**Background**

Farms with small, wet or terraced fields cannot bring in a tractor sprayer, and their crews still walk the rows with knapsacks. They need a battery-powered spraying drone with six rotors (a hexacopter) that two people can bring to the field on a pick-up, fill, fly and pack away again. We plan to build 200 a year.

**Goals**

- Carry 10 litres of spray liquid.
- Fly for 10 minutes on one set of batteries while the tank empties.
- Deliver at least 2.5 litres a minute at 3 bar.
- Cover a swath of at least 3 m in one pass.
- Fold, unfold and change batteries by hand, without tools.
- Fill through an opening at least 50 mm wide.

**Constraints**

- Take-off mass with a full tank: 30 kg at most.
- Width when ready to spray: 3.1 m at most.
- Folded for the road: within 1.25 m by 1.8 m, and 0.55 m high.
- Battery voltage below 60 V DC when fully charged.
- It must bear a 3 g landing with a full tank, on rough ground.
- It works outdoors in its own spray mist of pesticide and liquid fertiliser, and is rinsed with a gentle hose after use.
- It takes standard 110° flat-fan spray tips.

Our firm has a general machine shop and an assembly floor. The usual trade suppliers are within reach for castings, mouldings, printed parts, sheet work, composites, rubber, electronics and surface treatment.

# The design

### What ten litres asks of the rotors

I estimate 16.4 kg dry with batteries, so 26.4 kg full. Hover then takes 26.4 × 9.81 / 6 = 43 N per rotor. Each motor peaks at 81 N, or 486 N in all, 1.9 times the weight. At the 30 kg limit the ratio is still 1.65.

Hover with a full tank draws about 4,000 W. Power goes with mass to the 1.5, so a flight in which the tank empties evenly averages 2,940 W. Ten minutes use 490 Wh of the packs' 710 Wh.

The load cases are 81 N at each motor, 200 N of liquid on the tank at full thrust, and a 3 g landing. That landing puts 10 × 9.81 × 3 = 294 N of liquid and 3.9 × 9.81 × 3 = 115 N of packs on the tank and 26.4 × 9.81 × 3 / 4 = 194 N on each leg.

### Layout: what was weighed

| Choice | Taken | Alternative | Why it loses |
|---|---|---|---|
| Propeller | 584 mm, motors 700 mm from the centre | 457 mm | At 30 kg it needs about 790 Wh for the flight; 584 mm needs about 620 |
| Nozzles | Two folding booms, outer nozzles 2.71 m apart | Nozzles under the side motors | Only 1.4 m apart, so over half of a 3 m swath would lie outside them |
| Arm lock | Threaded sleeve round the joint | Hook latch on the side | 32.4 N·m over the 17 mm from axis to rim is 1,900 N of pull |
| Tank | Hung between the legs | Hung under the hub plate | It takes the space where the packs lie |

### Arms that fold and still carry 81 N

The arms are 30 × 26 mm carbon tube. At the outer clamp's face the moment is 81 N × 581 mm = 47 N·m, or 41 MPa over a section modulus of 1,155 mm³, which the tube maker's strength has yet to confirm. The fold stands 400 mm from the motor and sees 32.4 N·m.

Its halves turn on a 4 mm pin, 11.5 mm beside the tube's axis. A sleeve runs on a 37 × 3 thread, and its cone draws the butt faces together. Its 34.1 mm bore spans both 34 mm pilots, so it also acts as a socket. Four turns free it, then it slides along the arm.

Two clamps, 36 mm apart, hold each arm between the hub plates. The inner one pushes down with 81 × 586 / 36 = 1,320 N and the outer one up with 1,400 N. Two M3 screws above and two below tie every clamp to both plates, so the plates share these forces.

### Propellers that lie along the arms

Folded, neighbouring motors stand 516 mm apart, less than a propeller's diameter, so the blades must fold too. Each turns on an 8 mm post. A blade of about 38 g, with its centre of mass 127 mm from the shaft, pulls with 1.7 kN at 5,700 rpm. At the edge of its eye's hole the stress then peaks at some 60 MPa; how long damp PA6-GF30 lasts under that must be worked out and proved by a spin test. A strap ties the tops of the posts.

The motors drive the propellers directly. Hover needs an estimated 1.25 N·m against 1.44 N·m rated and 2.3 N·m peak. Two sealed ball bearings in each motor carry the shaft.

### Tank, packs and legs in one stack

The tank holds 13 litres to the brim, so 10 litres leave air above. Four clamps hold it to rails between the legs. The packs lie on its roof, below the hub, and slide out to the rear.

The legs are 20 × 17 mm tube, splayed 19°. In the 3 g landing, 194 N acts 129 mm beside the bracket's mouth. That gives 25 N·m and 67 MPa, even if the tank braces nothing. The cross-drilled section at the tank rail sees a nominal 67 MPa. Moulded pegs enter those holes, so the rails cannot slip down the legs. Each leg is clamped in its bracket, but if that grip alone held it and slipped in flight, tank and packs would fall. So a 4 mm spring pin crosses each bracket and its leg. At full thrust it bears at most 486 / 4 / cos 19° = 129 N, or 11 MPa on the tube's holes. These lie 9 mm from the tube's end, where 25 × 9 / 36 = 6.3 N·m of the landing's moment is left, and on the neutral line of that bending, so the drilled end sees 17 MPa.

### Booms wider than the rotors

Each boom clamps to a lower leg rail and folds rearward on a plumb pivot. Fibre washers under a wing nut hold it by friction, so it yields rearward when it strikes something. It rises 7.5° outwards, and a cord from the bar between the leg brackets carries its weight. Eight size 01 nozzles pass 8 × 0.4 = 3.2 l/min at 3 bar; the pump gives 5.

The legs hold the inner nozzle tips 78 mm above the ground. For rough ground I reckon with clods of 50 mm, under one skid and under the nozzles at once. The tips beyond the other skid then sink by 112 × 50 / 498 = 11 mm, and its foam gives 7 mm at most, which leaves 60 mm. Legs 58 mm shorter would leave 2 mm.

### Current, leads and hoses

Two six-cell packs in series give 44.4 V, and 50.4 V when full. Hover takes 90 A; the peak is 6 × 38 = 228 A, behind a 250 A fuse. The main leads are 8 AWG. Leads run inside the arms and snake through the outer tubes, which stores the length that folding draws. Hoses are 12 mm on the suction side and 8 mm from the pump to the nozzles.

Motors, controllers, pump, nozzles, packs, flight electronics, hoses and fasteners are bought.

### Pieces at 200 machines a year

| Pieces | Material | Process | What it asks of the shape |
|---|---|---|---|
| Hub plates | 6061-T6, 3.04 mm | Laser-cut | Flat, through holes only |
| Clamps, motor mounts, leg brackets, boom blocks | 6061-T6 | Milled | Saw slits; rounded inner corners |
| Fold halves, sleeves, couplers, boom knuckles, masts, stay bars | 6061-T6 | Turned, some then milled | Round about one axis |
| Propeller yokes; straps | 7075-T6 | Milled; laser-cut | Posts cut from one side |
| Blades, tee halves | PA6-GF30 | Injection-moulded | 1,200 blades of each hand and 4,800 halves repay tools |
| Hub shell, canopy | ASA | Vacuum-formed | Sloping walls, 4° on the shell |
| Tank | HDPE | Rotationally moulded | Even 3 mm wall, large rounds |
| Tank necks; caps | HDPE; PP | Turned | Necks are welded in |
| Battery tray, pump plate, mount covers | 5052-H32 | Laser-cut; tray bent | Open corners |
| Pad, arm seals; gaskets | EPDM; FKM | Cut from sheet | Flat |
| Skid sleeves | Foam | Sawn | Plain tube |
| Power board | FR4 | Etched, fitted with its sockets, then coated | Flat, round holes |
| Arms, legs, rails, booms | Carbon-epoxy tube | Bought to length | Two diameters for all |

### Putting it together, and service

Arm clamps go on the lower plate, the shell is hung below, and the landing gear is screwed on. Board, battery sockets and fuse follow, then the six finished arms, the upper plate and the canopy. The tank comes in from the front, complete with tray and pump. Booms and packs follow, and propellers go on last. An arm has its own plug on the power board and comes out of its clamps whole once canopy, upper plate and its root set screw are out.

### Check against the brief

| Target | Verdict |
|---|---|
| 10 litres | Met: 13 to the brim |
| 10 minutes | To be tested: 490 of 710 Wh by sum |
| 2.5 l/min at 3 bar | To be tested: 3.2 by nozzle rating |
| 3 m swath | To be tested: nozzles span 2.71 m, fans reach further |
| No tools to fold or change packs | Met for wing nuts, straps and plugs; not shown for the sleeves, which ask some 19 N·m |
| 50 mm filling opening | Met: 59 mm |
| 30 kg | To be weighed: 26.4 kg estimated |
| 3.1 m wide | Met: 2.75 m |
| Folded 1.25 × 1.8 × 0.55 m | Met: 1.09 × 1.63 × 0.54 m |
| Below 60 V | Met: 50.4 V |
| 3 g landing | To be tested: the nozzles clear 50 mm clods by sum, and the leg tubes see a nominal 67 MPa when all four share the load, but their strength at the drilled holes, a landing on one skid, which doubles the load, the tank's inserts and the hub plate's bending have to be worked out before release |
| Spray mist and rinsing | To be tested: the shell drains through gaps below and is not watertight, so the power board has a protective coating, with its contacts masked, and the flight controller, power module and receiver are bought coated too; the open motors, and aluminium in touch with carbon tube, are unproven in fertiliser and may need sealing |
| 110° tips | Met: all eight nozzles are 110-01 |

Trade-offs that stay open, besides the point below:

- The inner nozzle tips stand 78 mm above the ground, so taller stubble and larger clods can touch them. The folded height leaves no room for much longer legs, so I must ask the buyer how tall both stand where it lands.
- The outer two nozzles on each side lie beyond the rotor discs, where drift must be watched; a field trial decides on coarser tips.
- The tank has no baffle, and about 0.3 litres stay in it. Half-full flights must show whether it needs one, and a way to drain the rest is to be found.
- Peak current exceeds the battery plugs' 120 A continuous rating for seconds. It is within their 280 A peak, but the supplier must say for how long.
- Pulling a battery plug is the only hard isolation. The plugs sit among the propellers, so a stop key for all six motors must go where a hand reaches it clear of their discs; how it stays shut in flight has to be worked out.
- An arm rings at an estimated 24 Hz, which the flight controller's tuning must respect.
- Whether the fold stays free of play under repeated thrust needs a fatigue test. Keeping its faces shut at 81 N takes 1,900 N, or some 19 N·m on the sleeve at a friction of 0.15, which a bare hand hardly gives: it needs a larger grip or a blunter cone, and a catch against loosening.

Open point, not yet in the model that follows; it holds up the release:

- stop key: this need is missed until the key's place, its wiring and its hold in flight are worked out

design.py (build123d, millimetres) builds the pieces and their assembly, and ends with product, the parts list, where each made piece names the folder of its shop programs. Its other words: bodies: what moves as one, the first standing still; joins: how the copies of a body hold; joints: a tree, each at 0 in the pose drawn; stops: copies that meet at the end of a range; cables: drawn only; order: each copy with the way it comes from, and how far; show: about six seconds of the product at work; carries: the load of its use; yearly: how many are made in a year; spec: the ratings, loads, sizes and flows of such a product; drives: what moves each axis; tools: tool points with their payload; balances: it walks, flies, swims or balances. Part 1 of 4:

FILE: design.py
"""Six-rotor crop sprayer with folding arms, a 10 litre tank and two spray booms. The red lamps look forward, to -y."""

import functools
import math

from build123d import *


YEARLY = 200

# Threads: diameter -> pitch, clearance hole
PITCH = {3: 0.5, 4: 0.7, 5: 0.8, 6: 1.0}
CLEAR = {3: 3.4, 4: 4.5, 5: 5.5, 6: 6.6}
SLIT = 1.2  # saw cut of every clamp
SLIP = 0.05  # a clamp's bore over its tube
BOND = 0.1  # play of a bonded spigot, on the diameter
LEAD_IN, MOUTH = 0.5, 0.3  # chamfers of sockets, and of clamps
# Every screw in metal is torqued, with medium thread locker

# Arms: x runs out from the hub's middle along the tube
ARMS = 6
ARM_R, ARM_Z = 700, 414
ARM_D, ARM_BORE = 30, 26  # stock carbon tube, like those of the legs and booms
ARM_START = 68
FOLD_R, FOLD_RANGE = 300, 90
PEAK_THRUST = 81  # newtons, each rotor; the motor then rises 4 mm, and an arm rings at 24 Hz
ROTOR_ANGLES = (23, 10, 17, -28, -55, 80)  # from +x; rotors 1, 3 and 5 turn clockwise

# Arm fold: x from the butt faces
FOLD_D, FOLD_BORE, FOLD_HOLLOW = 34, 14, 19  # pilot, cable way and the hollow of the spigots
FOLD_PIN_Y, FOLD_PIN_D, FOLD_PIN_L = 11.5, 4, 18
FOLD_PIN_HOLE = FOLD_PIN_D - 0.03  # alike in both halves: the spring pin brakes the hinge with over 1 N m, so that a folded arm stays
LUG_R = FOLD_D / 2 - FOLD_PIN_Y
BUSH_FROM, BUSH_L = 6, 8  # keeps the leads off the metal where they bend
LUG_W, LUG_PLAY, LUG_FRONT = 8, 0.1, 6.5
FOLD_FLOOR = LUG_R + 0.1  # the tongue's flank meets the fork's floor when the arm is folded
FOLD_BUTT_Y = 2.5  # the butt faces reach past the axis, so that the sleeve's pull bears on them and not on the pin
SPIGOT_D, SPIGOT_L, HOLLOW_L = ARM_BORE - BOND, 30, 45
FORK_L, TONGUE_L = 32, 30  # from the butt face to the tube's end
COLLAR_D, COLLAR_W = 40, 6
# The sleeve is a union nut: it runs on the fork's thread, and its cone centres the tongue and draws the butt faces together
LOCK_D, LOCK_ROOT, LOCK_PITCH, LOCK_FROM, LOCK_TO = 37, 34.4, 3, -21, -9  # stub trapezoidal thread on the fork
LOCK_ANGLE, LOCK_TIP, LOCK_PLAY, LOCK_BEARS = 30, 1.2, 0.3, 0.06  # its grooves, its play on the diameter, and the shift that puts the flanks in touch
LOCK_RELIEF, LOCK_UNDERCUT = 5, 0.2
LOCK_CHAMFER, LOCK_RUN_OUT = 1.5, 0.5  # both ends of each thread are chamfered, so that its last turn leaves no fin; the chamfer's foot stands so far into the relief
CONE_L, CONE_TAPER = 4, 0.75  # at the tongue's rear end; too steep to seize
LOCK_TURNS = 12  # the sleeve leaves its thread after four turns, and slides the rest of the way
SLEEVE_D, SLEEVE_FROM, SLEEVE_TO = 41, -25, 35
SLEEVE_WAY = ARM_D + 0.6  # round the tube
FLUTES, FLUTE_D, FLUTE_DEEP, FLUTE_L = 16, 6.35, 0.8, 22
KEY_M, KEY_L, KEY_HOLE = 4, 5, 4.1  # set screw that pins a tube on its spigot, and is bonded in with it
SLACK_FROM, SLACK_STEP, SLACK_RISE, SLACK_BENDS = 96, 36, 8.5, 6  # the leads snake through the outer tube, which stores the 20 mm that folding draws
INNER_TUBE_L = FOLD_R - FORK_L - ARM_START
KEY_FROM_END = SPIGOT_L / 2
CLOCK_M, CLOCK_HOLE = 3, 3.1  # a set screw enters each end of an arm, in line with the fold's: it sets the length, and the motor upright

# Motor mount: origin where the motor's axis meets the tube's
POD_D, POD_H, POD_WALL = 70, 36, 3
NECK_D, NECK_FROM, NECK_TO, NECK_STOP, NECK_WAY, NECK_WAY_TO = 35, -80, -40, -35, 22, -20
EAR_Y, EAR_H = 25.5, 16
NECK_SCREWS, NECK_SEAT_Z, NECK_SPOT_Z, NECK_SEAT_D = [(-73, 20.5), (-57, 20.5)], 6, -8.5, 6.35
NECK_SAW_D, NECK_SAW_AT = 50, (-66, 32.5)
NECK_CLOCK_X = -50
POD_BLEND, POCKET_BLEND = 7, 5
COVER_T, COVER_TAB_W, COVER_TAB_L, COVER_SCREW_R, COVER_BOSS_R = 1.52, 27, 52, 30.5, 4.5
PHASE_X, PHASE_HOLE, PHASE_LEAD, PHASE_SPREAD = 24, 10, 2.5, 2  # sealed way of the motor's three leads
ARM_LAMP_X, ARM_LAMP_D, ARM_LAMP_H = -37, 26, 9
LAMP_LEAD_X, LAMP_LEAD_HOLE, DRAIN_X, DRAIN_D = -29.5, 4, 28.5, 2.5
ESC_D, ESC_H = 50, 22
OUTER_TUBE_L = ARM_R + NECK_STOP - FOLD_R - TONGUE_L

# Motor 6218: z from its foot
MOTOR_D, MOTOR_H, MOTOR_FOOT = 70, 32, 4
MOTOR_PCD, PROP_PCD, PROP_SEAT_D, PROP_PILOT = 32, 28, 36, 6
STATOR_D, STATOR_H, STATOR_Z, SLOTS, MAGNETS = 62, 18, 8, 24, 28
SHAFT_D, BEARING_D, BEARING_W, BEARING_ZS, BEARING_TUBE_D = 10, 22, 6, (2.5, 21), 28
BELL_BORE = 67.2

# Propeller 23 x 8.8 inch: z from the motor's seat
PROP_D, PROP_PITCH = 584, 224
PIVOT_R, POST_D, BLADE_RANGE = 28, 8, 91
YOKE_T, YOKE_W, YOKE_PAD = 4, 20, (24, 34)
ROOT_R, ROOT_PLATE, WASHER_T = 12, 4.4, 1
EYE_D, ROOT_T = 15.6, 8  # a boss thickens the eye, which bears 32 MPa in hover and 60 at top speed
GATE_FLAT = 0.8  # the gate lies on a flat of the heel, so that its vestige swings clear of the yoke
HEEL_X = GATE_FLAT - ROOT_R
YOKE_BLOCK = (2 * (PIVOT_R - ROOT_R - 0.15), 12)  # the folded blades' stop
# The strap is screwed hard on the posts' shoulders and ties them; a wave washer under it gives each blade its friction
WAVE_T, WAVE_GAP = 0.5, 0.7
POST_H = ROOT_T + 2 * WASHER_T + WAVE_GAP
STRAP_T, STRAP_W, STRAP_HOLE = 1.9, 17, 6
POST_NOSE_D, POST_NOSE, POST_TAP = STRAP_HOLE - 0.1, STRAP_T - 0.3, 11
YOKE_H = YOKE_T + POST_H
POST_FILLET, BLADE_WASHER_BORE = 0.75, 9.6  # the roots of posts and stop are rounded, and a blade's washer goes over the rounding
PROP_SCREWS = [(PROP_PCD / 2 * math.cos(math.radians(a)), PROP_PCD / 2 * math.sin(math.radians(a))) for a in (60, 120, 240, 300)]
# From the pivot: distance, leading edge, trailing edge, thickness, share of the full pitch, rise
BLADE_ROWS = [(12, ROOT_R, -ROOT_R, ROOT_PLATE, 0, 0), (24, 12, -13, 4.4, 0.1, 0), (48, 15, -23, 4.4, 0.7, 0.3), (72, 18, -33, 4.2, 1, 0.8),
              (120, 17, -29, 3.6, 1, 2.2), (180, 13, -21, 2.8, 1, 4.5), (240, 8, -14, 2, 1, 7), (PROP_D // 2 - PIVOT_R, 2, -10, 1.4, 1, 8)]
BLADE_STEP, NOSE_LAND, TAIL_LAND = 12, 1.1, 0.8
# Blades are weighed and paired to 0.05 g, and each propeller is balanced on a mandrel by dressing its heavier tip

# Hub: two plates with twelve clamps between them
PLATE_T, PLATE_IN = 3.04, 9
CLAMP_H, CLAMP_W, CLAMP_T = 38, 48, 10
CLAMP_RS, CLAMP_SCREW_Y, CLAMP_SLIT_Z = (78, 114), 19.5, 8
LOWER_Z, UPPER_Z = ARM_Z - CLAMP_H / 2 - PLATE_T, ARM_Z + CLAMP_H / 2  # undersides
HATCH_D, WINDOW_D, DRIVER_HOLE = 124, 70, 6  # a key reaches the legs' screws through the upper plate
BOARD_FLAT, BOARD_T, BOARD_LIFT, BOARD_HOLE = 48, 2.4, 12, 3.2  # the board is coated once its sockets and leads are soldered, with the contacts masked
BOARD_Z = LOWER_Z + PLATE_T + BOARD_LIFT
BOARD_POSTS = [(48 * math.cos(math.radians(a)), 48 * math.sin(math.radians(a))) for a in (30, 150, 210, 330)]
SOCKET_SIZE, SOCKET_PINS, PLUG_L, PLUG_IN = (17.3, 15.5, 8.3), 7.2, 9, 6  # XT60 with a signal pin
CONTROLLER_SIZE, CONTROLLER_PLUGS, DAMPER_D, DAMPER_H = (40, 54, 16), 3, 8, 12
DAMPERS = [(x, y) for x in (-14, 14) for y in (-19, 19)]
MODULE_SIZE, MODULE_Y = (34, 42, 11), 89
SOCKET_ROW, SOCKET_HOLE, SIGNAL_PIN, SIGNAL_HOLE = 16.35, 2.7, 3.65, 2  # its power pins, from its mouth, and the signal pin before them
BATTERY_PADS, WIRE_HOLE = [(-7.5, 40.5), (7.5, 40.5)], 5.2  # for 8 AWG
LEAD_SOCKET_R, LEAD_SOCKET_ANGLES, SIGNAL_SOCKET_ANGLE = 38, (150, 210, 270), 30  # power module, pump, lamps; flight controller
LEAD_SOCKET_SIZE, SIGNAL_SOCKET_SIZE = (5.75, 9.9, 9.8), (4.25, 13.25, 7.3)  # JST XH and GH, plugged from above
LAMP_SOCKET_SIZE = (5.75, 7.4, 9.8)  # JST XH with two poles, so that the 12 V lead fits neither three-pole socket of battery voltage
LEAD_HOLE_AT, LEAD_HOLE_D = (-88, -49), 16
FUSE_SIZE, FUSE_SPOT, FUSE_LEAD_Z = (18, 44, 30), (5, 94), 26  # the main fuse stands on the lower plate
AERIALS, AERIAL_M, AERIAL_L, AERIAL_IN, COAX_HOLE = [(104, 46), (-104, 46)], 6.35, 55, 6, 10  # the radio's, under the hub; SMA thread 1/4-36
GROMMET_GROOVE = 1.5

# Covers: the outline at the seam has a flat at each arm, a flat between the arms and a snout at each end
HUB_FLAT, HUB_CORNER, HUB_ROUND, SEAM_ROUND = 129, 135, 10, 14
SNOUT_Y, SNOUT_ROOT_W, SNOUT_W = 155, 48, 44
COVER_WALL, SHELL_DRAFT, SHELL_EDGE, SHELL_DROP = 1.4, 4, 6, 8
SHELL_Z, SEAM_Z = LOWER_Z - SHELL_DROP - COVER_WALL, 439
ARM_HOLE_D, MAST_LEAD = 31, (29, 422, 8)
BRACKET_HOLE_D = 11  # the gaps round the legs' bosses look down, and drain and air the shell
ARM_SEAL_D, ARM_SEAL_BORE, ARM_SEAL_T = 39, ARM_D - 0.6, 2
SEAL_WASHER_T, SEAL_WASHER_GAP = 1.2, 1  # under the screws of the canopy and of the battery sockets
TAPE_W, TAPE_T, TAPE_GAP = 3, 2, 1.3  # foam seal between shell and canopy
CANOPY_POSTS, CANOPY_POST_L, CANOPY_WASHER_T = [(x, y) for x in (-88, 88) for y in (-32, 32)], 20, 0.8
SHOULDER_Z = UPPER_Z + PLATE_T + CANOPY_POST_L + COVER_WALL
# Height, share of the width, share of the length, slope of the wall
CANOPY_ROWS = [(435, 1, 1, 90), (441, 0.997, 0.997, 52), (450, 0.94, 0.82, 35), (SHOULDER_Z, 0.84, 0.56, 20)]
# Height, half length, half width at the ends, half width in the middle, slope
SPINE_ROWS = [(440, 149, 38, 72, 50), (455, 127, 38, 64, 35), (466, 90, 31, 48, 15), (472, 42, 15, 22, 6)]
CANOPY_LAP, CANOPY_FLARE = COVER_WALL + TAPE_GAP, 0.1
LAMP_X, LAMP_Z, LAMP_D, LAMP_SEAT = 24, 420, 12, 0.8
CAMERA_Z, CAMERA_D = 400, 12
STATUS_Z, STATUS_D, STATUS_GLUE = 421, 10, 0.12  # the lamps stand off the wall by their adhesive film
# Each battery has a two-pole plug whose live contacts lie deep in its nose; the pins are in the hub's tail
INLET_ZS, INLET_SIZE, INLET_OUT, INLET_IN = (400, 422), (36, 18), 4, -16
INLET_FLANGE, INLET_SCREW_X, INLET_DEEP, INLET_GRIP = (54, 18, 5), 22.5, 16, 26
POLE_X, POLE_D, BARREL_WALL = 9, 7, 1.5
BARRELS = [(-POLE_X, 16), (POLE_X, 14)]  # plus and minus differ, so that a plug goes in one way only
INLET_PITCH = (INLET_ZS[1] - INLET_ZS[0]) / math.cos(math.radians(SHELL_DRAFT))  # along the wall
MAIN_LEAD = 6.5  # 8 AWG silicone wire: every lead from the packs to the board, and the series link
LINK_SLANT = 40  # the link lies in the pins' open solder cups at this angle to the sockets' backs, so that it bends gently

# Antenna masts
MAST_R, MAST_D, MAST_L = 146, 9.5, 30
MAST_STUDS, MAST_RELIEF = [(6, 13.5), (4, 7)], 2  # thread and length, below and above
MAST_NUT_H, MAST_LIFT = 3, 5.2  # the mast is turned until its compass looks forward, and locked by the nut
ANTENNA_D, ANTENNA_H = 42, 8

# Ring clamps of masts and nozzles
RING_WALL, RING_W, RING_EAR_W, RING_EAR_H, RING_BLEND = 3, 12, 12, 11, 2.5
MAST_FOOT, MAST_FOOT_W, NOZZLE_FOOT, NOZZLE_FOOT_W = 24, 14, 17, 26
NOZZLE_SCREWS, NOZZLE_FLANGE, NOZZLE_TAP = [(0, -10), (0, 10)], 4, 7  # they hold a nozzle, and set its ports along the boom

# Landing gear: lengths along the leg count from the skid's axis
TUBE_D, TUBE_BORE = 20, 17
SKID_X, SKID_L, FOAM_D, FOAM_BORE, FOAM_L = 249, 484, 34, TUBE_D - 0.6, 125
GROUND_Z = -55  # the legs hold the inner nozzle tips 78 mm above it; all heights here count from 55 mm above the ground
ON_GROUND = Pos(0, 0, -GROUND_Z)  # lifts the finished copies and points, so that the skids stand at 0
SKID_Z = GROUND_Z + FOAM_D / 2
LEG_Y, LEG_SPLAY, LEG_L = 80, 19, 422
BOOM_RAIL_S, TANK_RAIL_S = 138, 285
TEE_D, TEE_L, TEE_BRANCH, TEE_GAP, TEE_DRAFT = 26, 40, 34, 0.4, 1.5
TEE_SCREW, TEE_BOSS_D, TEE_SEAT, TEE_BOSS_H, TEE_WEB, TEE_PILOT, TEE_CLEAR = 18.5, 8, 4.5, 12, 3, 2.9, 3.9
TEE_GRIP = 0.06  # the bore is this much under the tube that runs through it
TEE_LAND, TEE_RELIEF = 9, 0.3  # the branch grips at its mouth only, so that the screws lie between the two grips and shut both
TEE_PEG_D, TEE_PEG_L, TEE_PEG_HOLE = 4, 3, 4.2  # a peg in each half enters a cross hole of the tube that runs through, so that the tank does not hang on friction
TEE_BOSSES = [(TEE_SCREW, TEE_SEAT, TEE_CLEAR), (-TEE_SCREW, TEE_BOSS_H, TEE_PILOT)]
TIE_S, TIE_W, TIE_T, BUNDLE_R, BUNDLE_Y = 348, 3.6, 1.2, 4.6, 12.5  # holds the leads of pump and flow sensor to a leg
RAIL_L = 2 * LEG_Y - TUBE_D - 2
SPLAY = math.radians(LEG_SPLAY)
LEG_TOP_S = (LOWER_Z - SKID_Z) / math.cos(SPLAY)  # where the leg's axis meets the lower plate
LEG_TOP_X = SKID_X - LEG_TOP_S * math.sin(SPLAY)

# Leg bracket: origin where the leg's axis meets the lower plate, z up the leg; its screws are placed along the plate
BRACKET_W, BRACKET_WEB, BRACKET_TOP, BRACKET_BOSS_D = 26, 12, -10, 10
BRACKET_SCREWS = (-34, -12)  # both lie clear of the arm above them
SEAT_FROM, SEAT_TO = 22, 58  # the socket, down the leg
LEG_PIN_S = 31  # a spring pin like the folds' crosses bracket and leg here, so that the tank does not hang on friction
STAY_OUT, STAY_S, STAY_D, STAY_GROOVE = 19.5, 49, 8, (6, 4)
STAY_L = 2 * LEG_Y - BRACKET_WEB
BRACKET_SLIT_X = 8.5  # the slit's floor; it runs the socket's whole length, so that the one screw shuts it on the leg
LEG_START = LEG_TOP_S - SEAT_FROM - LEG_L

# Tank
TANK_TOP, TANK_BOTTOM, TANK_WALL, TANK_ROUND = 285, 114, 3, 14
TANK_FRONT, TANK_REAR, TANK_GAP = -250, 205, 16.5  # the gap lies between its side and the legs' axes
KEEL_W, KEEL_FRONT, KEEL_REAR = 62, -72, 100
BILGE_SLOPE, BOW_SLOPE, STERN_SLOPE = 35, 37, 42
BOW_W, BOW_ANGLE, STERN_W, STERN_ANGLE = 40, 32, 66, 37
BOW_ROUND = 65  # blends the nose into its flanks, and so arches the top of the sloping underside
TICK_ZS, TICK_Y, TICK_L = (208.5, 219, 229, 239.5, 249.5), -150, 18  # 6 to 10 litres; it holds 13
# The inserts are heat-set in blind bosses, round which the wall runs unbroken; a moulder with the means moulds them in
INSERT_D, INSERT_DEEP, INSERT_FLANGE_D, INSERT_FLANGE = 8, 9, 12, 2.5
BOSS_PIN, BOSS_PIN_L = 7.4, 12.5  # the hole as moulded
BOSS_HOLE, BOSS_DEEP = INSERT_D - 0.1, INSERT_DEEP + 1  # and as drilled
BEAD_YS, BEAD_SIZE, BEAD_H, BEAD_ROUND = (-80, 80), (200, 36), 5, 10  # across the roof, under the tray's screws
PICKUP_Y, PICKUP_SLOPE, PICKUP_BEND = 65, 30, 60  # the sinker bows the pick-up hose until its rim lies on the keel; it leaves 0.3 litres
SINKER_D, SINKER_L = 16, 50  # it goes in through the outlet
FILLER_Y, FILLER_HOLE, FILLER_BORE, FILLER_M, FILLER_PITCH, FILLER_FLANGE, FILLER_H = -190, 65, 59, 72, 3, 75, 26
CAP_D, CAP_FROM, CAP_TO, CAP_FLUTES, CAP_FLUTE_FROM, VENT_D = 81, 12, 31, 18, 18, 6
RELIEF_R, RELIEF_D, RELIEFS, UMBRELLA_D = 6.5, 2, 4, 19  # under the vent's rim, which lifts at 0.02 bar
OUTLET_RISE, OUTLET_HOLE, OUTLET_BORE, OUTLET_M, OUTLET_PITCH, OUTLET_FLANGE, OUTLET_H = 36, 23, 18, 30, 2, 34, 18
OUTLET_CAP_D, OUTLET_CAP_FROM, OUTLET_CAP_TO, PORT_D, PORT_PITCH = 38, 7, 28, 16.66, 1.337  # the port is G3/8
GASKET_T, GASKET_SQUEEZE, WELD_FLANGE, STRAINER_FLANGE = 2, 0.3, 3, 21
TANK_CLAMP_Y, TANK_SCREW_S, TANK_CLAMP_R = 32, 21, TANK_GAP - INSERT_FLANGE
TANK_TAB_END, TANK_TAB_TOP, TANK_SLIT_X = 28, -2, -7.5

# Batteries, tray and pump
PACK_SIZE, PACK_Y = (76, 190, 62), -24
TRAY_T, TRAY_W, TRAY_L, TRAY_LIP, TRAY_NOTCH = 1.52, 156, 193, 12.5, 4  # a lip on each side holds the packs in place
TRAY_SCREWS = [(x, y) for x in (-62, 62) for y in BEAD_YS]
TRAY_WINDOWS, TRAY_WINDOW = [(x, y) for x in (-34, 34) for y in (-48, 0, 48)], (40, 36)
TRAY_Z = TANK_TOP + BEAD_H + INSERT_FLANGE
PAD_T, PAD_HOLE = 5, 11  # the screws' heads lie sunk in the pad, over 2 mm under the batteries
LINING_T, LINING_W = 1, 9  # rubber tape keeps the lips' metal off the packs
BELT_YS, BELT_W, BELT_T = (-45, 45), 20, 1.2
LOOP_SIZE, LOOP_Z, PACK_LEAD_Z = (48, 20, 16), 14, 44  # pull loop and leads on the back of each pack
PUMP_Y, PUMP_Z, PUMP_PLATE, PUMP_PLATE_T = -10, 82, (100, 100), 3.04
PUMP_PLATE_Z = TANK_BOTTOM - INSERT_FLANGE - PUMP_PLATE_T
PUMP_PLATE_SCREWS = [(x, y) for x in (-42, 42) for y in (-41, 41)]
PUMP_SCREWS, PUMP_FOOT_T, PUMP_WINDOW = [(x, y) for x in (-36, 36) for y in (-22, 22)], 3, (46, 64)
CLINCH_HOLE = 5.4  # for a self-clinching nut M4
PUMP_HEAD, PUMP_HEAD_Y, PUMP_CAN_D, PUMP_PORT_X = (72, 26, 44), -59, 50, 54
SUCTION_D, HOSE_D, HOSE_IN, HOSE_GRIP = 12, 8, 13, 0.1
SENSOR_X, SENSOR_Y, SENSOR_L, MANIFOLD_Y, MANIFOLD_ARM = 113, -8, 56, 50, 22
ELBOW_AXIS, ELBOW_REACH, ELBOW_IN = 18, 30, 23
SUCTION_WALL, SUCTION_BEND, SUCTION_X, ELBOW_SWING = 2, 42, -120, 20  # the elbow is swung forward, so that the hose reaches the pump in a wide loop

# Booms: x runs out from the rail along the tube. The pivots stand plumb and the knuckles are cranked, so that a folded boom keeps its rise
BOOM_RISE, BOOM_PIVOT, BOOM_RANGE = 7.5, 52, 91
KNUCKLE_R, KNUCKLE_T, KNUCKLE_D, KNUCKLE_NECK, KNUCKLE_STOP, KNUCKLE_END = 12, 8, 26, 19, 24, 52
BLOCK_W, BLOCK_R, CHEEK_T, BLOCK_EAR, BLOCK_SCREWS = 28, 14.5, 4, (-25, 7), [(-19.5, -7), (-19.5, 7)]
BLOCK_GAP = KNUCKLE_T + 2 * WASHER_T
BLOCK_H, BOOM_BOLT_HOLE = BLOCK_GAP + 2 * CHEEK_T, 6.1
CHEEK_ROOT, FRICTION_D = 26, 22  # a saw cut runs back to here, so that the cheeks give to the wing nut
BLOCK_FLOOR, BLOCK_END = BOOM_PIVOT - KNUCKLE_R - 0.15, BOOM_PIVOT + 11
COUPLERS = [318 + 287 * k for k in range(3)]
COUPLER_L, COUPLER_D, COUPLER_WAIST_D, COUPLER_COLLAR, COUPLER_STOP = 60, 26, 22.5, 17, 4
BOOM_TUBE_L = COUPLERS[1] - COUPLERS[0] - COUPLER_STOP
ROOT_TUBE_L = COUPLERS[0] - COUPLER_STOP / 2 - BOOM_PIVOT - KNUCKLE_STOP
NOZZLES = [147 + 338 * k for k in range(4)]
NOZZLE_D, NOZZLE_TEE_Z, NOZZLE_TEE_L, NOZZLE_END_Z, NOZZLE_TIP_Z = 14, -24, 36, -66, -82
VALVE_Z, VALVE_DROOP, VALVE_SEAT = -43, 20, 23
CORD_D = 3

UP, DOWN = (Align.CENTER, Align.CENTER, Align.MIN), (Align.CENTER, Align.CENTER, Align.MAX)
ALONG_X = Rot(0, 90, 0)


# ---------------------------------------------------------------- shared features

def polar(r, angle):
    return r * math.cos(math.radians(angle)), r * math.sin(math.radians(angle))


def turned(outside, inside=None, axis=Axis.Z):
    """Half section of a round piece; outside and inside are rows of (place along the axis, diameter), both rising."""
    rows = [*outside, *reversed(inside or [(outside[0][0], 0), (outside[-1][0], 0)])]
    rows = [row for k, row in enumerate(rows) if row != rows[k - 1]]
    with BuildSketch(Plane.XZ) as half:
        Polygon(*[(d / 2, s) if axis == Axis.Z else (s, d / 2) for s, d in rows], align=None)
    return half.sketch


def drill_depth(m, depth):
    """A blind thread is drilled three pitches deeper."""
    return depth + 3 * PITCH[m]


@functools.cache
def tapped(m, depth):
    """The room of a blind tapped hole, from z = 0 down."""
    core, deep = m - PITCH[m], drill_depth(m, depth)
    with BuildPart() as hole:
        revolve(turned([(-deep - 0.3 * core, 0), (-deep, core), (-depth, core), (-depth, m), (0, m)]), Axis.Z)
    return hole.part


def concave(sketch):
    """The hollow corners of a sketch's outline."""
    face = sketch.faces()[0]
    ring = lambda v: sum(face.is_inside(Vector(v) + Vector(*polar(0.3, a))) for a in range(5, 360, 10))
    return [v for v in face.outer_wire().vertices() if ring(v) > 19]


def tube(d, bore, length, *holes):
    """A hole is its place along the tube and its diameter; it goes through the upper wall."""
    with BuildPart() as piece:
        with BuildSketch(Plane.YZ):
            Circle(d / 2)
            Circle(bore / 2, mode=Mode.SUBTRACT)
        extrude(amount=length)
        for x, hole in holes:
            with Locations((x, 0, 0)):
                Cylinder(hole / 2, d, align=UP, mode=Mode.SUBTRACT)
    return piece.part


# ---------------------------------------------------------------- hub

def hub_corners():
    """Corners of the covers' outline at the seam, anticlockwise."""
    side = (HUB_CORNER - HUB_FLAT * math.cos(math.pi / 6)) * 2
    x, y = polar(HUB_FLAT, 60)
    quarter = [(HUB_FLAT, side), (x + side * math.cos(math.pi / 6), y - side / 2),
               (SNOUT_ROOT_W, (HUB_FLAT - SNOUT_ROOT_W / 2) / math.cos(math.pi / 6)), (SNOUT_W, SNOUT_Y)]
    half = quarter + [(-x, y) for x, y in reversed(quarter)]
    return half + [(-x, -y) for x, y in half]


def outline(corners, z, inset, radius):
    """A polygon at height z, set in by inset, with its corners rounded about the same centres."""
    points, radii = [], []
    for k, corner in enumerate(corners):
        a, b = (Vector(corner) - Vector(corners[k - 1])).normalized(), (Vector(corners[(k + 1) % len(corners)]) - Vector(corner)).normalized()
        points.append(Vector(corner) + Vector(-a.Y - b.Y, a.X + b.X) * (inset / (1 + a.dot(b))))
        radii.append(radius - inset if a.cross(b).Z > 0 else radius / 2 + inset)
    with BuildSketch(Plane.XY.offset(z)) as shape:
        with BuildLine():
            ends = []
            for k, (p, r) in enumerate(zip(points, radii)):
                a, b = (p - points[k - 1]).normalized(), (points[(k + 1) % len(points)] - p).normalized()
                back = r * math.tan(math.radians(a.get_angle(b)) / 2)
                ends.append((p - a * back, p + b * back, a))
            for k, (start, end, way) in enumerate(ends):
                TangentArc(start, end, tangent=way)
                Line(end, ends[(k + 1) % len(ends)][0])
        make_face()
    return shape.sketch


def shell_inset(z):
    return (SEAM_Z - z) * math.tan(math.radians(SHELL_DRAFT))


@functools.cache
def shell_body(wall, past=0):
    """The hub shell as a solid, or with a wall the room inside it, which runs on past the seam."""
    with BuildPart() as body:
        loft([outline(hub_corners(), z, shell_inset(z) + wall, SEAM_ROUND) for z in (SHELL_Z + wall, SEAM_Z + past)], ruled=True)
        fillet(body.faces().sort_by(Axis.Z)[0].edges(), SHELL_EDGE - wall)
    return body.part


def on_wall(angle, flat, across, z):
    """A place on the outside of the shell's wall that faces that way: z points out of the wall, y up it."""
    return Rot(0, 0, angle) * Pos(flat - shell_inset(z), across, z) * Rot(0, SHELL_DRAFT, 0) * Location(Plane.YZ)


LAMPS = [on_wall(270, SNOUT_Y, x, LAMP_Z) for x in (-LAMP_X, LAMP_X)]
CAMERA = on_wall(270, SNOUT_Y, 0, CAMERA_Z)
STATUS = [on_wall(a, HUB_CORNER, 0, STATUS_Z) for a in (210, 330)]
INLETS = [on_wall(90, SNOUT_Y, 0, z) for z in INLET_ZS]
INLET_SCREWS = [inlet * Pos(x, 0, 0) for inlet in INLETS for x in (-INLET_SCREW_X, INLET_SCREW_X)]
ARM_SEALS = [on_wall(360 / ARMS * k, HUB_FLAT, 0, ARM_Z) for k in range(ARMS)]
MAST_LEADS = [on_wall(a, HUB_FLAT, *MAST_LEAD[:2]) for a in (0, 180)]
BRACKET_HOLES = [(sx * (LEG_TOP_X + x), sy * LEG_Y) for sx in (1, -1) for sy in (-1, 1) for x in BRACKET_SCREWS]
CLAMP_HOLES = [tuple((Rot(0, 0, 60 * k) * Pos(r, y)).position)[:2] for k in range(ARMS) for r in CLAMP_RS for y in (-CLAMP_SCREW_Y, CLAMP_SCREW_Y)]
SHELL_HOLES = [  # place, diameter
    *[(Rot(0, 0, 60 * k) * Pos(HUB_FLAT - shell_inset(ARM_Z), 0, ARM_Z) * ALONG_X, ARM_HOLE_D) for k in range(ARMS)],
    *[(place, LAMP_D + 0.2) for place in LAMPS], (CAMERA, CAMERA_D + 0.2),
    *[(place, STATUS_D + 0.2) for place in STATUS], *[(place, CLEAR[3]) for place in INLET_SCREWS],
    *[(place * Pos(x, 0, 0), d + 0.5) for place in INLETS for x, d in BARRELS],
    *[(place, MAST_LEAD[2]) for place in MAST_LEADS],
    *[(Pos(x, y, SHELL_Z) * Rot(180, 0, 0), d) for spots, d in ((BRACKET_HOLES, BRACKET_HOLE_D), (BOARD_POSTS, CLEAR[3]), ([LEAD_HOLE_AT], LEAD_HOLE_D), (AERIALS, 6.5))
      for x, y in spots]]


def make_hub_shell():
    with BuildPart() as shell:
        add(shell_body(0))
        add(shell_body(COVER_WALL, 1), mode=Mode.SUBTRACT)
        for place, d in SHELL_HOLES:
            with Locations(place):
                Cylinder(d / 2, 7, mode=Mode.SUBTRACT)
    return shell.part


def make_arm_seal():
    with BuildPart() as seal:
        with BuildSketch():
            Circle(ARM_SEAL_D / 2)
            Circle(ARM_SEAL_BORE / 2, mode=Mode.SUBTRACT)
        extrude(amount=ARM_SEAL_T)
    return seal.part


@functools.cache
def canopy_body(wall, past=0):
    """The canopy as a solid, or with a wall the room inside it, which runs on below the rim."""
    def moved(z, slope):
        return z - wall * math.cos(math.radians(slope)), wall * math.sin(math.radians(slope))

    dome, spine = [], []
    for k, (z, wide, long, slope) in enumerate(CANOPY_ROWS):
        z, inset = moved(z, slope) if k < len(CANOPY_ROWS) - 1 else (z - wall, wall * math.tan(math.radians(slope / 2)))
        dome.append(outline([(x * wide, y * long) for x, y in hub_corners()], z - past * (k == 0), inset - CANOPY_LAP - CANOPY_FLARE * past * (k == 0), SEAM_ROUND if k < 2 else HUB_ROUND))
    for z, length, end, middle, slope in SPINE_ROWS:
        half = [(middle, -length / 3), (middle, length / 3), (end, length), (-end, length)]
        spine.append(outline(half + [(-x, -y) for x, y in half], *moved(z, slope), HUB_ROUND))
    with BuildPart() as body:
        loft(dome[:2], ruled=True)
        loft(dome[1:])
        loft(spine)
    return body.part


def make_canopy():
    with BuildPart() as canopy:
        add(canopy_body(0))
        add(canopy_body(COVER_WALL, 1), mode=Mode.SUBTRACT)
        with Locations(*[(x, y, SHOULDER_Z) for x, y in CANOPY_POSTS]):
            Cylinder(CLEAR[4] / 2, 7, mode=Mode.SUBTRACT)
    return canopy.part


def plate_outline():
    with BuildSketch() as shape:
        RegularPolygon(HUB_FLAT - PLATE_IN + 1, 6, major_radius=False, rotation=30)
        RegularPolygon(HUB_CORNER - PLATE_IN, 6, major_radius=False, mode=Mode.INTERSECT)
        fillet(shape.vertices(), HUB_ROUND)
    return shape.sketch


LOWER_HOLES = [(CLAMP_HOLES + BOARD_POSTS, CLEAR[3]), (BRACKET_HOLES, CLEAR[4]), ([LEAD_HOLE_AT], LEAD_HOLE_D), (AERIALS, COAX_HOLE), ([(0, 0)], WINDOW_D)]
UPPER_HOLES = [(CLAMP_HOLES + CANOPY_POSTS, CLEAR[3]), (BRACKET_HOLES, DRIVER_HOLE), ([(0, 0)], HATCH_D)]


def hub_plate(holes):
    with BuildPart() as plate:
        extrude(plate_outline(), amount=PLATE_T)
        for spots, d in holes:
            with Locations(*spots):
                Hole(d / 2)
    return plate.part


def make_lower_plate():
    return hub_plate(LOWER_HOLES)


def make_upper_plate():
    return hub_plate(UPPER_HOLES)


CLAMP_TAP, PINCH_TAP = 9, 18.5


def mouths(piece, d):
    """The edges of a clamp's bore for a tube of that diameter."""
    return piece.edges().filter_by(GeomType.CIRCLE).filter_by(lambda edge: abs(2 * edge.radius - d - SLIP) < 0.01)


def arm_clamp_face():
    with BuildSketch(Plane.YZ) as face:
        RectangleRounded(CLAMP_W, CLAMP_H, 2)
        Circle((ARM_D + SLIP) / 2, mode=Mode.SUBTRACT)
    return face.sketch


def make_arm_clamp():
    with BuildPart() as clamp:
        extrude(arm_clamp_face(), amount=CLAMP_T / 2, both=True)
        chamfer(mouths(clamp, ARM_D), MOUTH)
        with Locations((0, CLAMP_W / 2, CLAMP_SLIT_Z)):
            Box(CLAMP_T, CLAMP_W, SLIT, mode=Mode.SUBTRACT)
        with Locations(Pos(0, -CLAMP_SCREW_Y, CLAMP_H / 2), *[Pos(0, y, -CLAMP_H / 2) * Rot(180, 0, 0) for y in (-CLAMP_SCREW_Y, CLAMP_SCREW_Y)]):
            add(tapped(3, CLAMP_TAP), mode=Mode.SUBTRACT)
        with Locations((0, CLAMP_SCREW_Y, CLAMP_H / 2)):
            add(tapped(3, PINCH_TAP), mode=Mode.SUBTRACT)
            Cylinder(CLEAR[3] / 2, CLAMP_H / 2 - CLAMP_SLIT_Z, align=DOWN, mode=Mode.SUBTRACT)
        Cylinder(CLOCK_M / 2, CLAMP_H, align=UP, mode=Mode.SUBTRACT)
    return clamp.part


def board_outline():
    with BuildSketch() as shape:
        RegularPolygon(BOARD_FLAT, 6, major_radius=False, rotation=30)
        fillet(shape.vertices(), 4)
    return shape.sketch


def make_power_board():
    with BuildPart() as board:
        extrude(board_outline(), amount=BOARD_T)
        with Locations(*BOARD_POSTS):
            Hole(BOARD_HOLE / 2)
        with Locations(*BATTERY_PADS):
            Hole(WIRE_HOLE / 2)
        with PolarLocations(BOARD_FLAT - SOCKET_ROW, ARMS):
            with Locations((0, -SOCKET_PINS / 2), (0, SOCKET_PINS / 2)):
                Hole(SOCKET_HOLE / 2)
            with Locations((SIGNAL_PIN, 0)):
                Hole(SIGNAL_HOLE / 2)
    return board.part


def ring_face(d, foot, foot_w):
    with BuildSketch(Plane.YZ) as face:
        Circle(d / 2 + RING_WALL)
        Rectangle(foot_w, foot, align=(Align.CENTER, Align.MIN))
        Rectangle(RING_EAR_W, d / 2 + RING_EAR_H, align=(Align.CENTER, Align.MAX))
        fillet(concave(face.sketch_local), RING_BLEND)
        fillet(face.vertices().group_by(Axis.Y)[0], 1.5)
        Circle((d + SLIP) / 2, mode=Mode.SUBTRACT)
    return face.sketch


def ring_clamp(d, foot, foot_w):
    """A slit ring about x with a pinch ear below and a foot above."""
    with BuildPart() as clamp:
        extrude(ring_face(d, foot, foot_w), amount=RING_W / 2, both=True)
        chamfer(mouths(clamp, d), MOUTH)
        Box(RING_W, SLIT, 2 * d, align=DOWN, mode=Mode.SUBTRACT)
        with Locations(Pos(0, 0, ring_screw_z(d)) * Rot(90, 0, 0)):
            Cylinder(CLEAR[3] / 2, RING_EAR_W / 2, align=UP, mode=Mode.SUBTRACT)
            Cylinder(1.5, RING_EAR_W / 2, align=DOWN, mode=Mode.SUBTRACT)
    return clamp.part


def ring_screw_z(d):
    return -d / 2 - RING_EAR_H + 4


def make_mast_clamp():
    with BuildPart() as clamp:
        add(ring_clamp(ARM_D, MAST_FOOT, MAST_FOOT_W))
        Cylinder(MAST_STUDS[0][0] / 2, MAST_FOOT, align=UP, mode=Mode.SUBTRACT)
    return clamp.part


def make_nozzle_clamp():
    with BuildPart() as clamp:
        add(ring_clamp(TUBE_D, NOZZLE_FOOT, NOZZLE_FOOT_W))
        with Locations(*[(x, y, NOZZLE_FOOT) for x, y in NOZZLE_SCREWS]):
            add(tapped(3, NOZZLE_TAP), mode=Mode.SUBTRACT)
    return clamp.part


def stud(m, length):
    """From its shoulder out: relief, thread and chamfer."""
    root = m - 1.4 * PITCH[m]
    return [(0, root), (MAST_RELIEF, root), (MAST_RELIEF, m), (length - 0.7 * PITCH[m], m), (length, root)]


MAST_OUTSIDE = [*[(-s, d) for s, d in reversed(stud(*MAST_STUDS[0]))], (0, MAST_D), (MAST_L, MAST_D), *[(MAST_L + s, d) for s, d in stud(*MAST_STUDS[1])]]


def make_mast():
    with BuildPart() as mast:
        revolve(turned(MAST_OUTSIDE), Axis.Z)
    return mast.part


# ---------------------------------------------------------------- arms

def make_inner_tube():
    return tube(ARM_D, ARM_BORE, INNER_TUBE_L, (CLAMP_RS[0] - ARM_START, CLOCK_HOLE), (INNER_TUBE_L - KEY_FROM_END, KEY_HOLE))


def make_outer_tube():
    return tube(ARM_D, ARM_BORE, OUTER_TUBE_L, (KEY_FROM_END, KEY_HOLE), (OUTER_TUBE_L + NECK_CLOCK_X - NECK_STOP, CLOCK_HOLE))


FORK_END, TONGUE_END = -FORK_L - SPIGOT_L, TONGUE_L + SPIGOT_L
FORK_KEY, TONGUE_KEY = -FORK_L - KEY_FROM_END, TONGUE_L + KEY_FROM_END
FORK_RELIEF, SLEEVE_RELIEF = LOCK_ROOT - LOCK_UNDERCUT, LOCK_D + LOCK_PLAY + LOCK_UNDERCUT
FORK_GROOVE = LOCK_FROM - LOCK_PITCH / 2  # where the thread's groove begins, underneath
SLEEVE_GROOVE = FORK_GROOVE - LOCK_PITCH / 2 + LOCK_BEARS
FORK_RUN_OUT, SLEEVE_RUN_OUT = LOCK_FROM - LOCK_RUN_OUT, LOCK_TO + LOCK_RUN_OUT
FORK_OUTSIDE = [(FORK_END, SPIGOT_D - 2), (FORK_END + 1, SPIGOT_D), (-FORK_L, SPIGOT_D), (-FORK_L, COLLAR_D - 2), (-FORK_L + 1, COLLAR_D), (COLLAR_W - FORK_L, COLLAR_D),
                (COLLAR_W - FORK_L, FORK_RELIEF), (FORK_RUN_OUT, FORK_RELIEF), (FORK_RUN_OUT + LOCK_CHAMFER, LOCK_D), (LOCK_TO - LOCK_CHAMFER, LOCK_D), (LOCK_TO, FOLD_D), (LUG_R, FOLD_D)]
FORK_INSIDE = [(FORK_END, FOLD_HOLLOW), (FORK_END + HOLLOW_L, FOLD_HOLLOW), (FORK_END + HOLLOW_L + 1.5, FOLD_BORE), (LUG_R, FOLD_BORE)]
TONGUE_OUTSIDE = [(-LUG_R, FOLD_D), (TONGUE_L - CONE_L, FOLD_D), (TONGUE_L, FOLD_D - CONE_TAPER * CONE_L),
                  (TONGUE_L, SPIGOT_D), (TONGUE_END - 1, SPIGOT_D), (TONGUE_END, SPIGOT_D - 2)]
TONGUE_INSIDE = [(-LUG_R, FOLD_BORE), (TONGUE_END - HOLLOW_L - 1.5, FOLD_BORE), (TONGUE_END - HOLLOW_L, FOLD_HOLLOW), (TONGUE_END, FOLD_HOLLOW)]
FORK_LUGS = [(LUG_W / 2 + LUG_PLAY, FOLD_PIN_L / 2), (-FOLD_PIN_L / 2, -LUG_W / 2 - LUG_PLAY)]
TONGUE_LUGS = [(-LUG_W / 2, LUG_W / 2)]


def fold_relief(way, lugs):
    """All that is cut off the end of a fold's half, whose lugs point that way along x."""
    with BuildPart() as relief:
        with Locations((way * FOLD_D / 2, 0, 0), (way * (FOLD_D / 2 - FOLD_FLOOR), FOLD_BUTT_Y + FOLD_D, 0)):
            Box(FOLD_D, 2 * FOLD_D, 2 * FOLD_D)
        for low, high in lugs:
            with BuildSketch(Plane.XY.offset(low)):
                with Locations((0, FOLD_PIN_Y)):
                    Circle(LUG_R)
                with Locations((-way * FOLD_FLOOR / 2, FOLD_PIN_Y + 0.5)):
                    Rectangle(FOLD_FLOOR, 2 * LUG_R + 1)
                Rectangle(FOLD_D, 2 * LUG_FRONT, mode=Mode.SUBTRACT)
            extrude(amount=high - low, mode=Mode.SUBTRACT)
    return relief.part


def fold_half(outside, inside, way, lugs, key):
    with BuildPart() as half:
        revolve(turned(outside, inside, Axis.X), Axis.X)
        add(fold_relief(way, lugs), mode=Mode.SUBTRACT)
        with Locations((0, FOLD_PIN_Y, 0)):
            Cylinder(FOLD_PIN_HOLE / 2, FOLD_D, mode=Mode.SUBTRACT)
        with Locations((key, 0, 0)):
            Cylinder(KEY_M / 2, FOLD_D, align=UP, mode=Mode.SUBTRACT)
    return half.part


def lock_groove(floor, mouth):
    """One turn of the lock thread's groove about x, between those diameters."""
    wide = LOCK_TIP + abs(mouth - floor) * math.tan(math.radians(LOCK_ANGLE / 2))
    with BuildPart() as turn:
        with BuildSketch(Plane.XZ):
            Polygon((floor / 2, -LOCK_TIP / 2), (mouth / 2, -wide / 2), (mouth / 2, wide / 2), (floor / 2, LOCK_TIP / 2), align=None)
        with BuildLine():
            Helix(LOCK_PITCH, LOCK_PITCH, (floor + mouth) / 4)
        sweep(is_frenet=True)
    return ALONG_X * turn.part


def lock_turns(start):
    return [(start + LOCK_PITCH * k, 0, 0) for k in range(math.ceil((LOCK_TO + LOCK_TIP - start) / LOCK_PITCH))]


def make_fold_fork():
    groove = lock_groove(LOCK_ROOT, LOCK_D + 0.4)
    with BuildPart() as fork:
        add(fold_half(FORK_OUTSIDE, FORK_INSIDE, 1, FORK_LUGS, FORK_KEY))
        for place in lock_turns(FORK_GROOVE):
            with Locations(place):
                add(groove, mode=Mode.SUBTRACT)
    return fork.part


def make_fold_tongue():
    return fold_half(TONGUE_OUTSIDE, TONGUE_INSIDE, -1, TONGUE_LUGS, TONGUE_KEY)


SLEEVE_BORE = FOLD_D + 0.1
SLEEVE_OUTSIDE = [(SLEEVE_FROM, SLEEVE_D - 1), (SLEEVE_FROM + LEAD_IN, SLEEVE_D), (SLEEVE_TO - 16, SLEEVE_D), (SLEEVE_TO - 12, SLEEVE_D - 3),
                  (SLEEVE_TO - 1, SLEEVE_D - 3), (SLEEVE_TO, SLEEVE_D - 5)]
SLEEVE_CORE = LOCK_ROOT + LOCK_PLAY
SLEEVE_INSIDE = [(SLEEVE_FROM, SLEEVE_RELIEF + 1), (SLEEVE_FROM + LEAD_IN, SLEEVE_RELIEF), (LOCK_FROM - LOCK_CHAMFER, SLEEVE_RELIEF), (LOCK_FROM, SLEEVE_CORE),
                 (SLEEVE_RUN_OUT - LOCK_CHAMFER, SLEEVE_CORE), (SLEEVE_RUN_OUT, SLEEVE_RELIEF), (LOCK_TO + LOCK_RELIEF, SLEEVE_RELIEF), (LOCK_TO + LOCK_RELIEF, SLEEVE_BORE),
                 *[(TONGUE_L - CONE_L + (FOLD_D - d) / CONE_TAPER, d) for d in (SLEEVE_BORE, SLEEVE_WAY)], (SLEEVE_TO, SLEEVE_WAY)]
FLUTE_FROM = SLEEVE_TO - 12 - FLUTE_L


def flute_r(d):
    return d / 2 - FLUTE_DEEP + FLUTE_D / 2


def make_lock_sleeve():
    groove = lock_groove(LOCK_D + LOCK_PLAY, SLEEVE_CORE - 0.4)
    with BuildPart() as sleeve:
        revolve(turned(SLEEVE_OUTSIDE, SLEEVE_INSIDE, Axis.X), Axis.X)
        for place in lock_turns(SLEEVE_GROOVE):
            with Locations(place):
                add(groove, mode=Mode.SUBTRACT)
        with BuildSketch(Plane.YZ.offset(FLUTE_FROM)):
            with PolarLocations(flute_r(SLEEVE_D), FLUTES, 180 / FLUTES):
                Circle(FLUTE_D / 2)
        extrude(amount=FLUTE_L, mode=Mode.SUBTRACT)
    return sleeve.part


COVER_SCREWS = [polar(COVER_SCREW_R, a) for a in (45, 135, 225, 315)]
MOTOR_SCREWS = [polar(MOTOR_PCD / 2, a) for a in (45, 135, 225, 315)]
COVER_TAP = 8


def pod_plan():
    with BuildSketch() as plan:
        Circle(POD_D / 2)
        with Locations((NECK_FROM, -POD_H / 2)):
            Rectangle(-NECK_FROM, POD_H / 2 + EAR_Y, align=(Align.MIN, Align.MIN))
        fillet(concave(plan.sketch_local), POD_BLEND)
    return plan.sketch


def pod_pocket():
    with BuildSketch() as pocket:
        Circle(POD_D / 2 - POD_WALL)
        with Locations(*COVER_SCREWS):
            Circle(COVER_BOSS_R, mode=Mode.SUBTRACT)
        fillet([v for v in pocket.vertices() if abs(v.Y) > 1], POCKET_BLEND)
    return pocket.sketch


def neck_section():
    """Across the tube: round, with a wedge on the side of the pinch screws."""
    corner = math.degrees(math.atan2(EAR_H / 2, EAR_Y) + math.acos(NECK_D / 2 / math.hypot(EAR_Y, EAR_H / 2)))
    with BuildSketch(Plane.YZ.offset(NECK_FROM)) as section:
        Circle(NECK_D / 2)
        Polygon(polar(NECK_D / 2, -corner), (EAR_Y, -EAR_H / 2), (EAR_Y, EAR_H / 2), polar(NECK_D / 2, corner), align=None)
    return section.sketch

def make_motor_mount():
    with BuildPart() as mount:
        extrude(pod_plan(), amount=POD_H / 2, both=True)
        split(bisect_by=Plane.YZ.offset(NECK_TO))
        extrude(neck_section(), amount=NECK_TO - NECK_FROM)
        with Locations((0, 0, -POD_H / 2)):
            add(extrude(pod_pocket(), amount=POD_H - POD_WALL, mode=Mode.PRIVATE), mode=Mode.SUBTRACT)
        bore = ARM_D + SLIP
        revolve(turned([(NECK_FROM, bore + 1), (NECK_FROM + LEAD_IN, bore), (NECK_STOP, bore), (NECK_STOP, NECK_WAY), (NECK_WAY_TO, NECK_WAY)], axis=Axis.X), Axis.X, mode=Mode.SUBTRACT)
        with Locations(NECK_SAW_AT):
            Cylinder(NECK_SAW_D / 2, SLIT, mode=Mode.SUBTRACT)
            Box(NECK_SAW_D, NECK_SAW_D, SLIT, align=(Align.MAX, Align.CENTER, Align.CENTER), mode=Mode.SUBTRACT)
        with Locations(*NECK_SCREWS):
            Cylinder(CLEAR[3] / 2, POD_H, align=UP, mode=Mode.SUBTRACT)
            Cylinder(1.5, POD_H, align=DOWN, mode=Mode.SUBTRACT)
        with Locations(*[Pos(x, y, z) * Rot(turn, 0, 0) for x, y in NECK_SCREWS for z, turn in ((NECK_SEAT_Z, 0), (NECK_SPOT_Z, 180))]):
            Cylinder(NECK_SEAT_D / 2, POD_H, align=UP, mode=Mode.SUBTRACT)
        with Locations(*MOTOR_SCREWS):
            Cylinder(CLEAR[3] / 2, POD_H, align=UP, mode=Mode.SUBTRACT)
        with Locations((PHASE_X, 0)):
            Cylinder(PHASE_HOLE / 2, POD_H, align=UP, mode=Mode.SUBTRACT)
        with Locations((NECK_CLOCK_X, 0)):
            Cylinder(CLOCK_M / 2, POD_H, align=UP, mode=Mode.SUBTRACT)
        with Locations(*[Pos(x, y, -POD_H / 2) * Rot(180, 0, 0) for x, y in COVER_SCREWS]):
            add(tapped(3, COVER_TAP), mode=Mode.SUBTRACT)
    return mount.part


def cover_blank():
    with BuildSketch() as blank:
        Circle(POD_D / 2)
        with Locations((-COVER_TAB_L / 2, 0)):
            RectangleRounded(COVER_TAB_L, COVER_TAB_W, 10)
        fillet(concave(blank.sketch_local), 4)
        with Locations(*COVER_SCREWS):
            Circle(CLEAR[3] / 2, mode=Mode.SUBTRACT)
        with Locations((LAMP_LEAD_X, 0)):
            Circle(LAMP_LEAD_HOLE / 2, mode=Mode.SUBTRACT)
        with Locations((DRAIN_X, 0)):
            Circle(DRAIN_D / 2, mode=Mode.SUBTRACT)
    return blank.sketch


def make_mount_cover():
    with BuildPart() as cover:
        extrude(cover_blank(), amount=COVER_T)
    return cover.part


# ---------------------------------------------------------------- propellers

PIVOTS = [(PIVOT_R, 0), (-PIVOT_R, 0)]


def yoke_plan():
    with BuildSketch() as plan:
        SlotCenterToCenter(2 * PIVOT_R, YOKE_W)
        RectangleRounded(*YOKE_PAD, 3)
        fillet(concave(plan.sketch_local), 3.5)
    return plan.sketch


def make_propeller_yoke():
    with BuildPart() as yoke:
        extrude(yoke_plan(), amount=YOKE_T)
        with BuildSketch():
            Rectangle(*YOKE_BLOCK)
            with Locations(*PIVOTS):
                Circle(POST_D / 2)
        extrude(amount=YOKE_H)
        floor = yoke.faces().filter_by(Plane.XY).sort_by(Axis.Z)[1]
        fillet([edge for root in floor.inner_wires() for edge in root.edges()], POST_FILLET)
        with Locations(*[(x, y, YOKE_H) for x, y in PIVOTS]):
            Cylinder(POST_NOSE_D / 2, POST_NOSE, align=UP)
        with Locations(*[(x, y, YOKE_H + POST_NOSE) for x, y in PIVOTS]):
            add(tapped(4, POST_TAP), mode=Mode.SUBTRACT)
        with Locations(*PROP_SCREWS):
            Hole(CLEAR[3] / 2)
        Hole(PROP_PILOT / 2)
    return yoke.part


def strap_blank(hole=STRAP_HOLE):
    with BuildSketch() as blank:
        SlotCenterToCenter(2 * PIVOT_R, STRAP_W)
        with Locations(*PIVOTS):
            Circle(hole / 2, mode=Mode.SUBTRACT)
    return blank.sketch


def make_propeller_strap():
    with BuildPart() as strap:
        extrude(strap_blank(), amount=STRAP_T)
    return strap.part


def blade_station(x):
    """Leading and trailing edge as (y, z), and the thickness, at x from the pivot."""
    def straight(at):
        at = min(max(at, BLADE_ROWS[0][0]), BLADE_ROWS[-1][0])
        a, b = next((a, b) for a, b in zip(BLADE_ROWS, BLADE_ROWS[1:]) if at <= b[0])
        return [u + (v - u) * (at - a[0]) / (b[0] - a[0]) for u, v in zip(a, b)]

    reach = min(BLADE_STEP, x - BLADE_ROWS[0][0], BLADE_ROWS[-1][0] - x)
    _, lead, trail, thick, share, rise = [(a + 2 * b + c) / 4 for a, b, c in zip(straight(x - reach), straight(x), straight(x + reach))]
    slope = share * PROP_PITCH / (2 * math.pi * (x + PIVOT_R))
    return (lead, rise + lead * slope), (trail, rise + trail * slope), thick, share


BLADE_XS = range(BLADE_ROWS[0][0], BLADE_ROWS[-1][0] + 1, BLADE_STEP)


def blade_section(x):
    """A flat bar at the root, which turns into a flat-bottomed aerofoil as the pitch comes in."""
    lead, trail, thick, share = blade_station(x)
    upper, lower = [], []
    for u in (0, 0.06, 0.15, 0.3, 0.5, 0.75, 1):
        y, z = (a + (b - a) * u for a, b in zip(lead, trail))
        land = NOSE_LAND + (TAIL_LAND - NOSE_LAND) * u
        back = (thick - land) * 2.6 * math.sqrt(u) * (1 - u)
        upper.append((x, y, z + (1 - share) * thick / 2 + share * (land / 2 + back)))
        lower.append((x, y, z - (1 - share) * thick / 2 - share * land / 2))
    with BuildLine() as rim:
        Spline(upper)
        Line(upper[-1], lower[-1])
        Line(lower[-1], lower[0])
        Line(lower[0], upper[0])
    return Face(Wire(rim.edges()))


@functools.cache
def make_blade_ccw():
    with BuildPart() as blade:
        with BuildSketch():
            Circle(ROOT_R)
            Rectangle(BLADE_ROWS[0][0], 2 * ROOT_R, align=(Align.MIN, Align.CENTER))
        extrude(amount=ROOT_PLATE / 2, both=True)
        split(bisect_by=Plane.YZ.offset(HEEL_X))
        Cylinder(EYE_D / 2, ROOT_T)
        Hole(POST_D / 2 + 0.1)
        loft([blade_section(x) for x in BLADE_XS])
    return blade.part


def make_blade_cw():
    with BuildPart() as blade:
        add(mirror(make_blade_ccw(), Plane.XZ, mode=Mode.PRIVATE))
    return blade.part


# ---------------------------------------------------------------- landing gear

def gear_tube(length, tees):
    """Cross-drilled for the pegs of the tees at those places along it."""
    with BuildPart() as piece:
        add(tube(TUBE_D, TUBE_BORE, length))
        with Locations(*[(x, 0) for x in tees]):
            Hole(TEE_PEG_HOLE / 2)
    return piece.part


def make_leg():
    with BuildPart() as leg:
        add(gear_tube(LEG_L, [s - LEG_START for s in (BOOM_RAIL_S, TANK_RAIL_S)]))
        with Locations(Pos(LEG_L + SEAT_FROM - LEG_PIN_S, 0, 0) * Rot(90, 0, 0)):
            Cylinder(TEE_PEG_HOLE / 2, 2 * TUBE_D, mode=Mode.SUBTRACT)
    return leg.part


def make_skid():
    return gear_tube(SKID_L, [SKID_L / 2 + y for y in (-LEG_Y, LEG_Y)])


def make_rail():
    return tube(TUBE_D, TUBE_BORE, RAIL_L)


def make_skid_sleeve():
    return tube(FOAM_D, FOAM_BORE, FOAM_L)


def tee_seats():
    """The two tubes that a tee holds: one through it along x, less the peg, and one ending in it along y."""
    root = TUBE_D / 2 + TEE_RELIEF
    tip, tip_d = root - TEE_PEG_L, TEE_PEG_D - 2 * (TEE_PEG_L - LEAD_IN) * math.tan(math.radians(TEE_DRAFT))
    with BuildPart() as seats:
        with Locations(ALONG_X):
            Cylinder((TUBE_D - TEE_GRIP) / 2, 2 * TEE_L)
        with Locations(Rot(-90, 0, 0)):
            Cylinder(TUBE_D / 2, TEE_L + TEE_BRANCH, align=UP)
            Cylinder((TUBE_D + TEE_RELIEF) / 2, TEE_BRANCH - TEE_LAND, align=UP)
        revolve(turned([(tip, tip_d - 2 * LEAD_IN), (tip + LEAD_IN, tip_d), (root, TEE_PEG_D)]), Axis.Z, mode=Mode.SUBTRACT)
    return seats.part


def tee_pins():
    """The screws' holes, which narrow away from the split."""
    with BuildPart() as pins:
        for x, high, hole in TEE_BOSSES:
            with Locations((x, TEE_SCREW)):
                Cone(hole / 2, hole / 2 - 0.01 * high, high, align=UP)
    return pins.part


def make_tee_half():
    lean = math.tan(math.radians(TEE_DRAFT))
    with BuildPart() as half:
        with Locations(ALONG_X):
            Cylinder(TEE_D / 2, TEE_L)
        with Locations(Rot(-90, 0, 0)):
            Cylinder(TEE_D / 2 - 0.2, TEE_BRANCH, align=UP)
        with BuildSketch():
            with Locations((0, TEE_BRANCH / 2 - TEE_D / 2)):
                Rectangle(TEE_L, TEE_BRANCH + TEE_D)
        extrude(amount=TEE_D, taper=TEE_DRAFT, mode=Mode.INTERSECT)
        with BuildSketch():
            Polygon((-TEE_SCREW, 0), (TEE_SCREW, 0), (TEE_SCREW, TEE_SCREW), (0, TEE_BRANCH - 2), (-TEE_SCREW, TEE_SCREW), align=None)
        extrude(amount=TEE_WEB)
        for x, high, _ in TEE_BOSSES:
            with Locations((x, TEE_SCREW)):
                Cone(TEE_BOSS_D / 2, TEE_BOSS_D / 2 - lean * high, high, align=UP)
        add(tee_pins(), mode=Mode.SUBTRACT)
        add(tee_seats(), mode=Mode.SUBTRACT)
        split(bisect_by=Plane.XY.offset(TEE_GAP))
    return half.part


BY_PLATE = Rot(0, LEG_SPLAY, 0)  # the lower plate's axes, as the leg bracket sees them
BRACKET_TAP, BRACKET_HEAD, STAY_EAR = 11, SEAT_FROM - 3, STAY_OUT + 6.5


def by_plate(x, z):
    place = (BY_PLATE * Pos(x, 0, z)).position
    return place.X, place.Z


def bracket_web():
    half, end = BRACKET_W / 2, BRACKET_SCREWS[0] - 7
    with BuildSketch(Plane.XZ) as web:
        Polygon(by_plate(end, BRACKET_TOP), by_plate(end, BRACKET_TOP - 7), (-half, -34), (-half, -SEAT_TO), (STAY_EAR, -SEAT_TO),
                (STAY_EAR, 7 - STAY_S), (half, -26), (half, -BRACKET_HEAD), by_plate(half + 1, BRACKET_TOP), align=None)
        fillet(concave(web.sketch_local), 5)
    return web.sketch
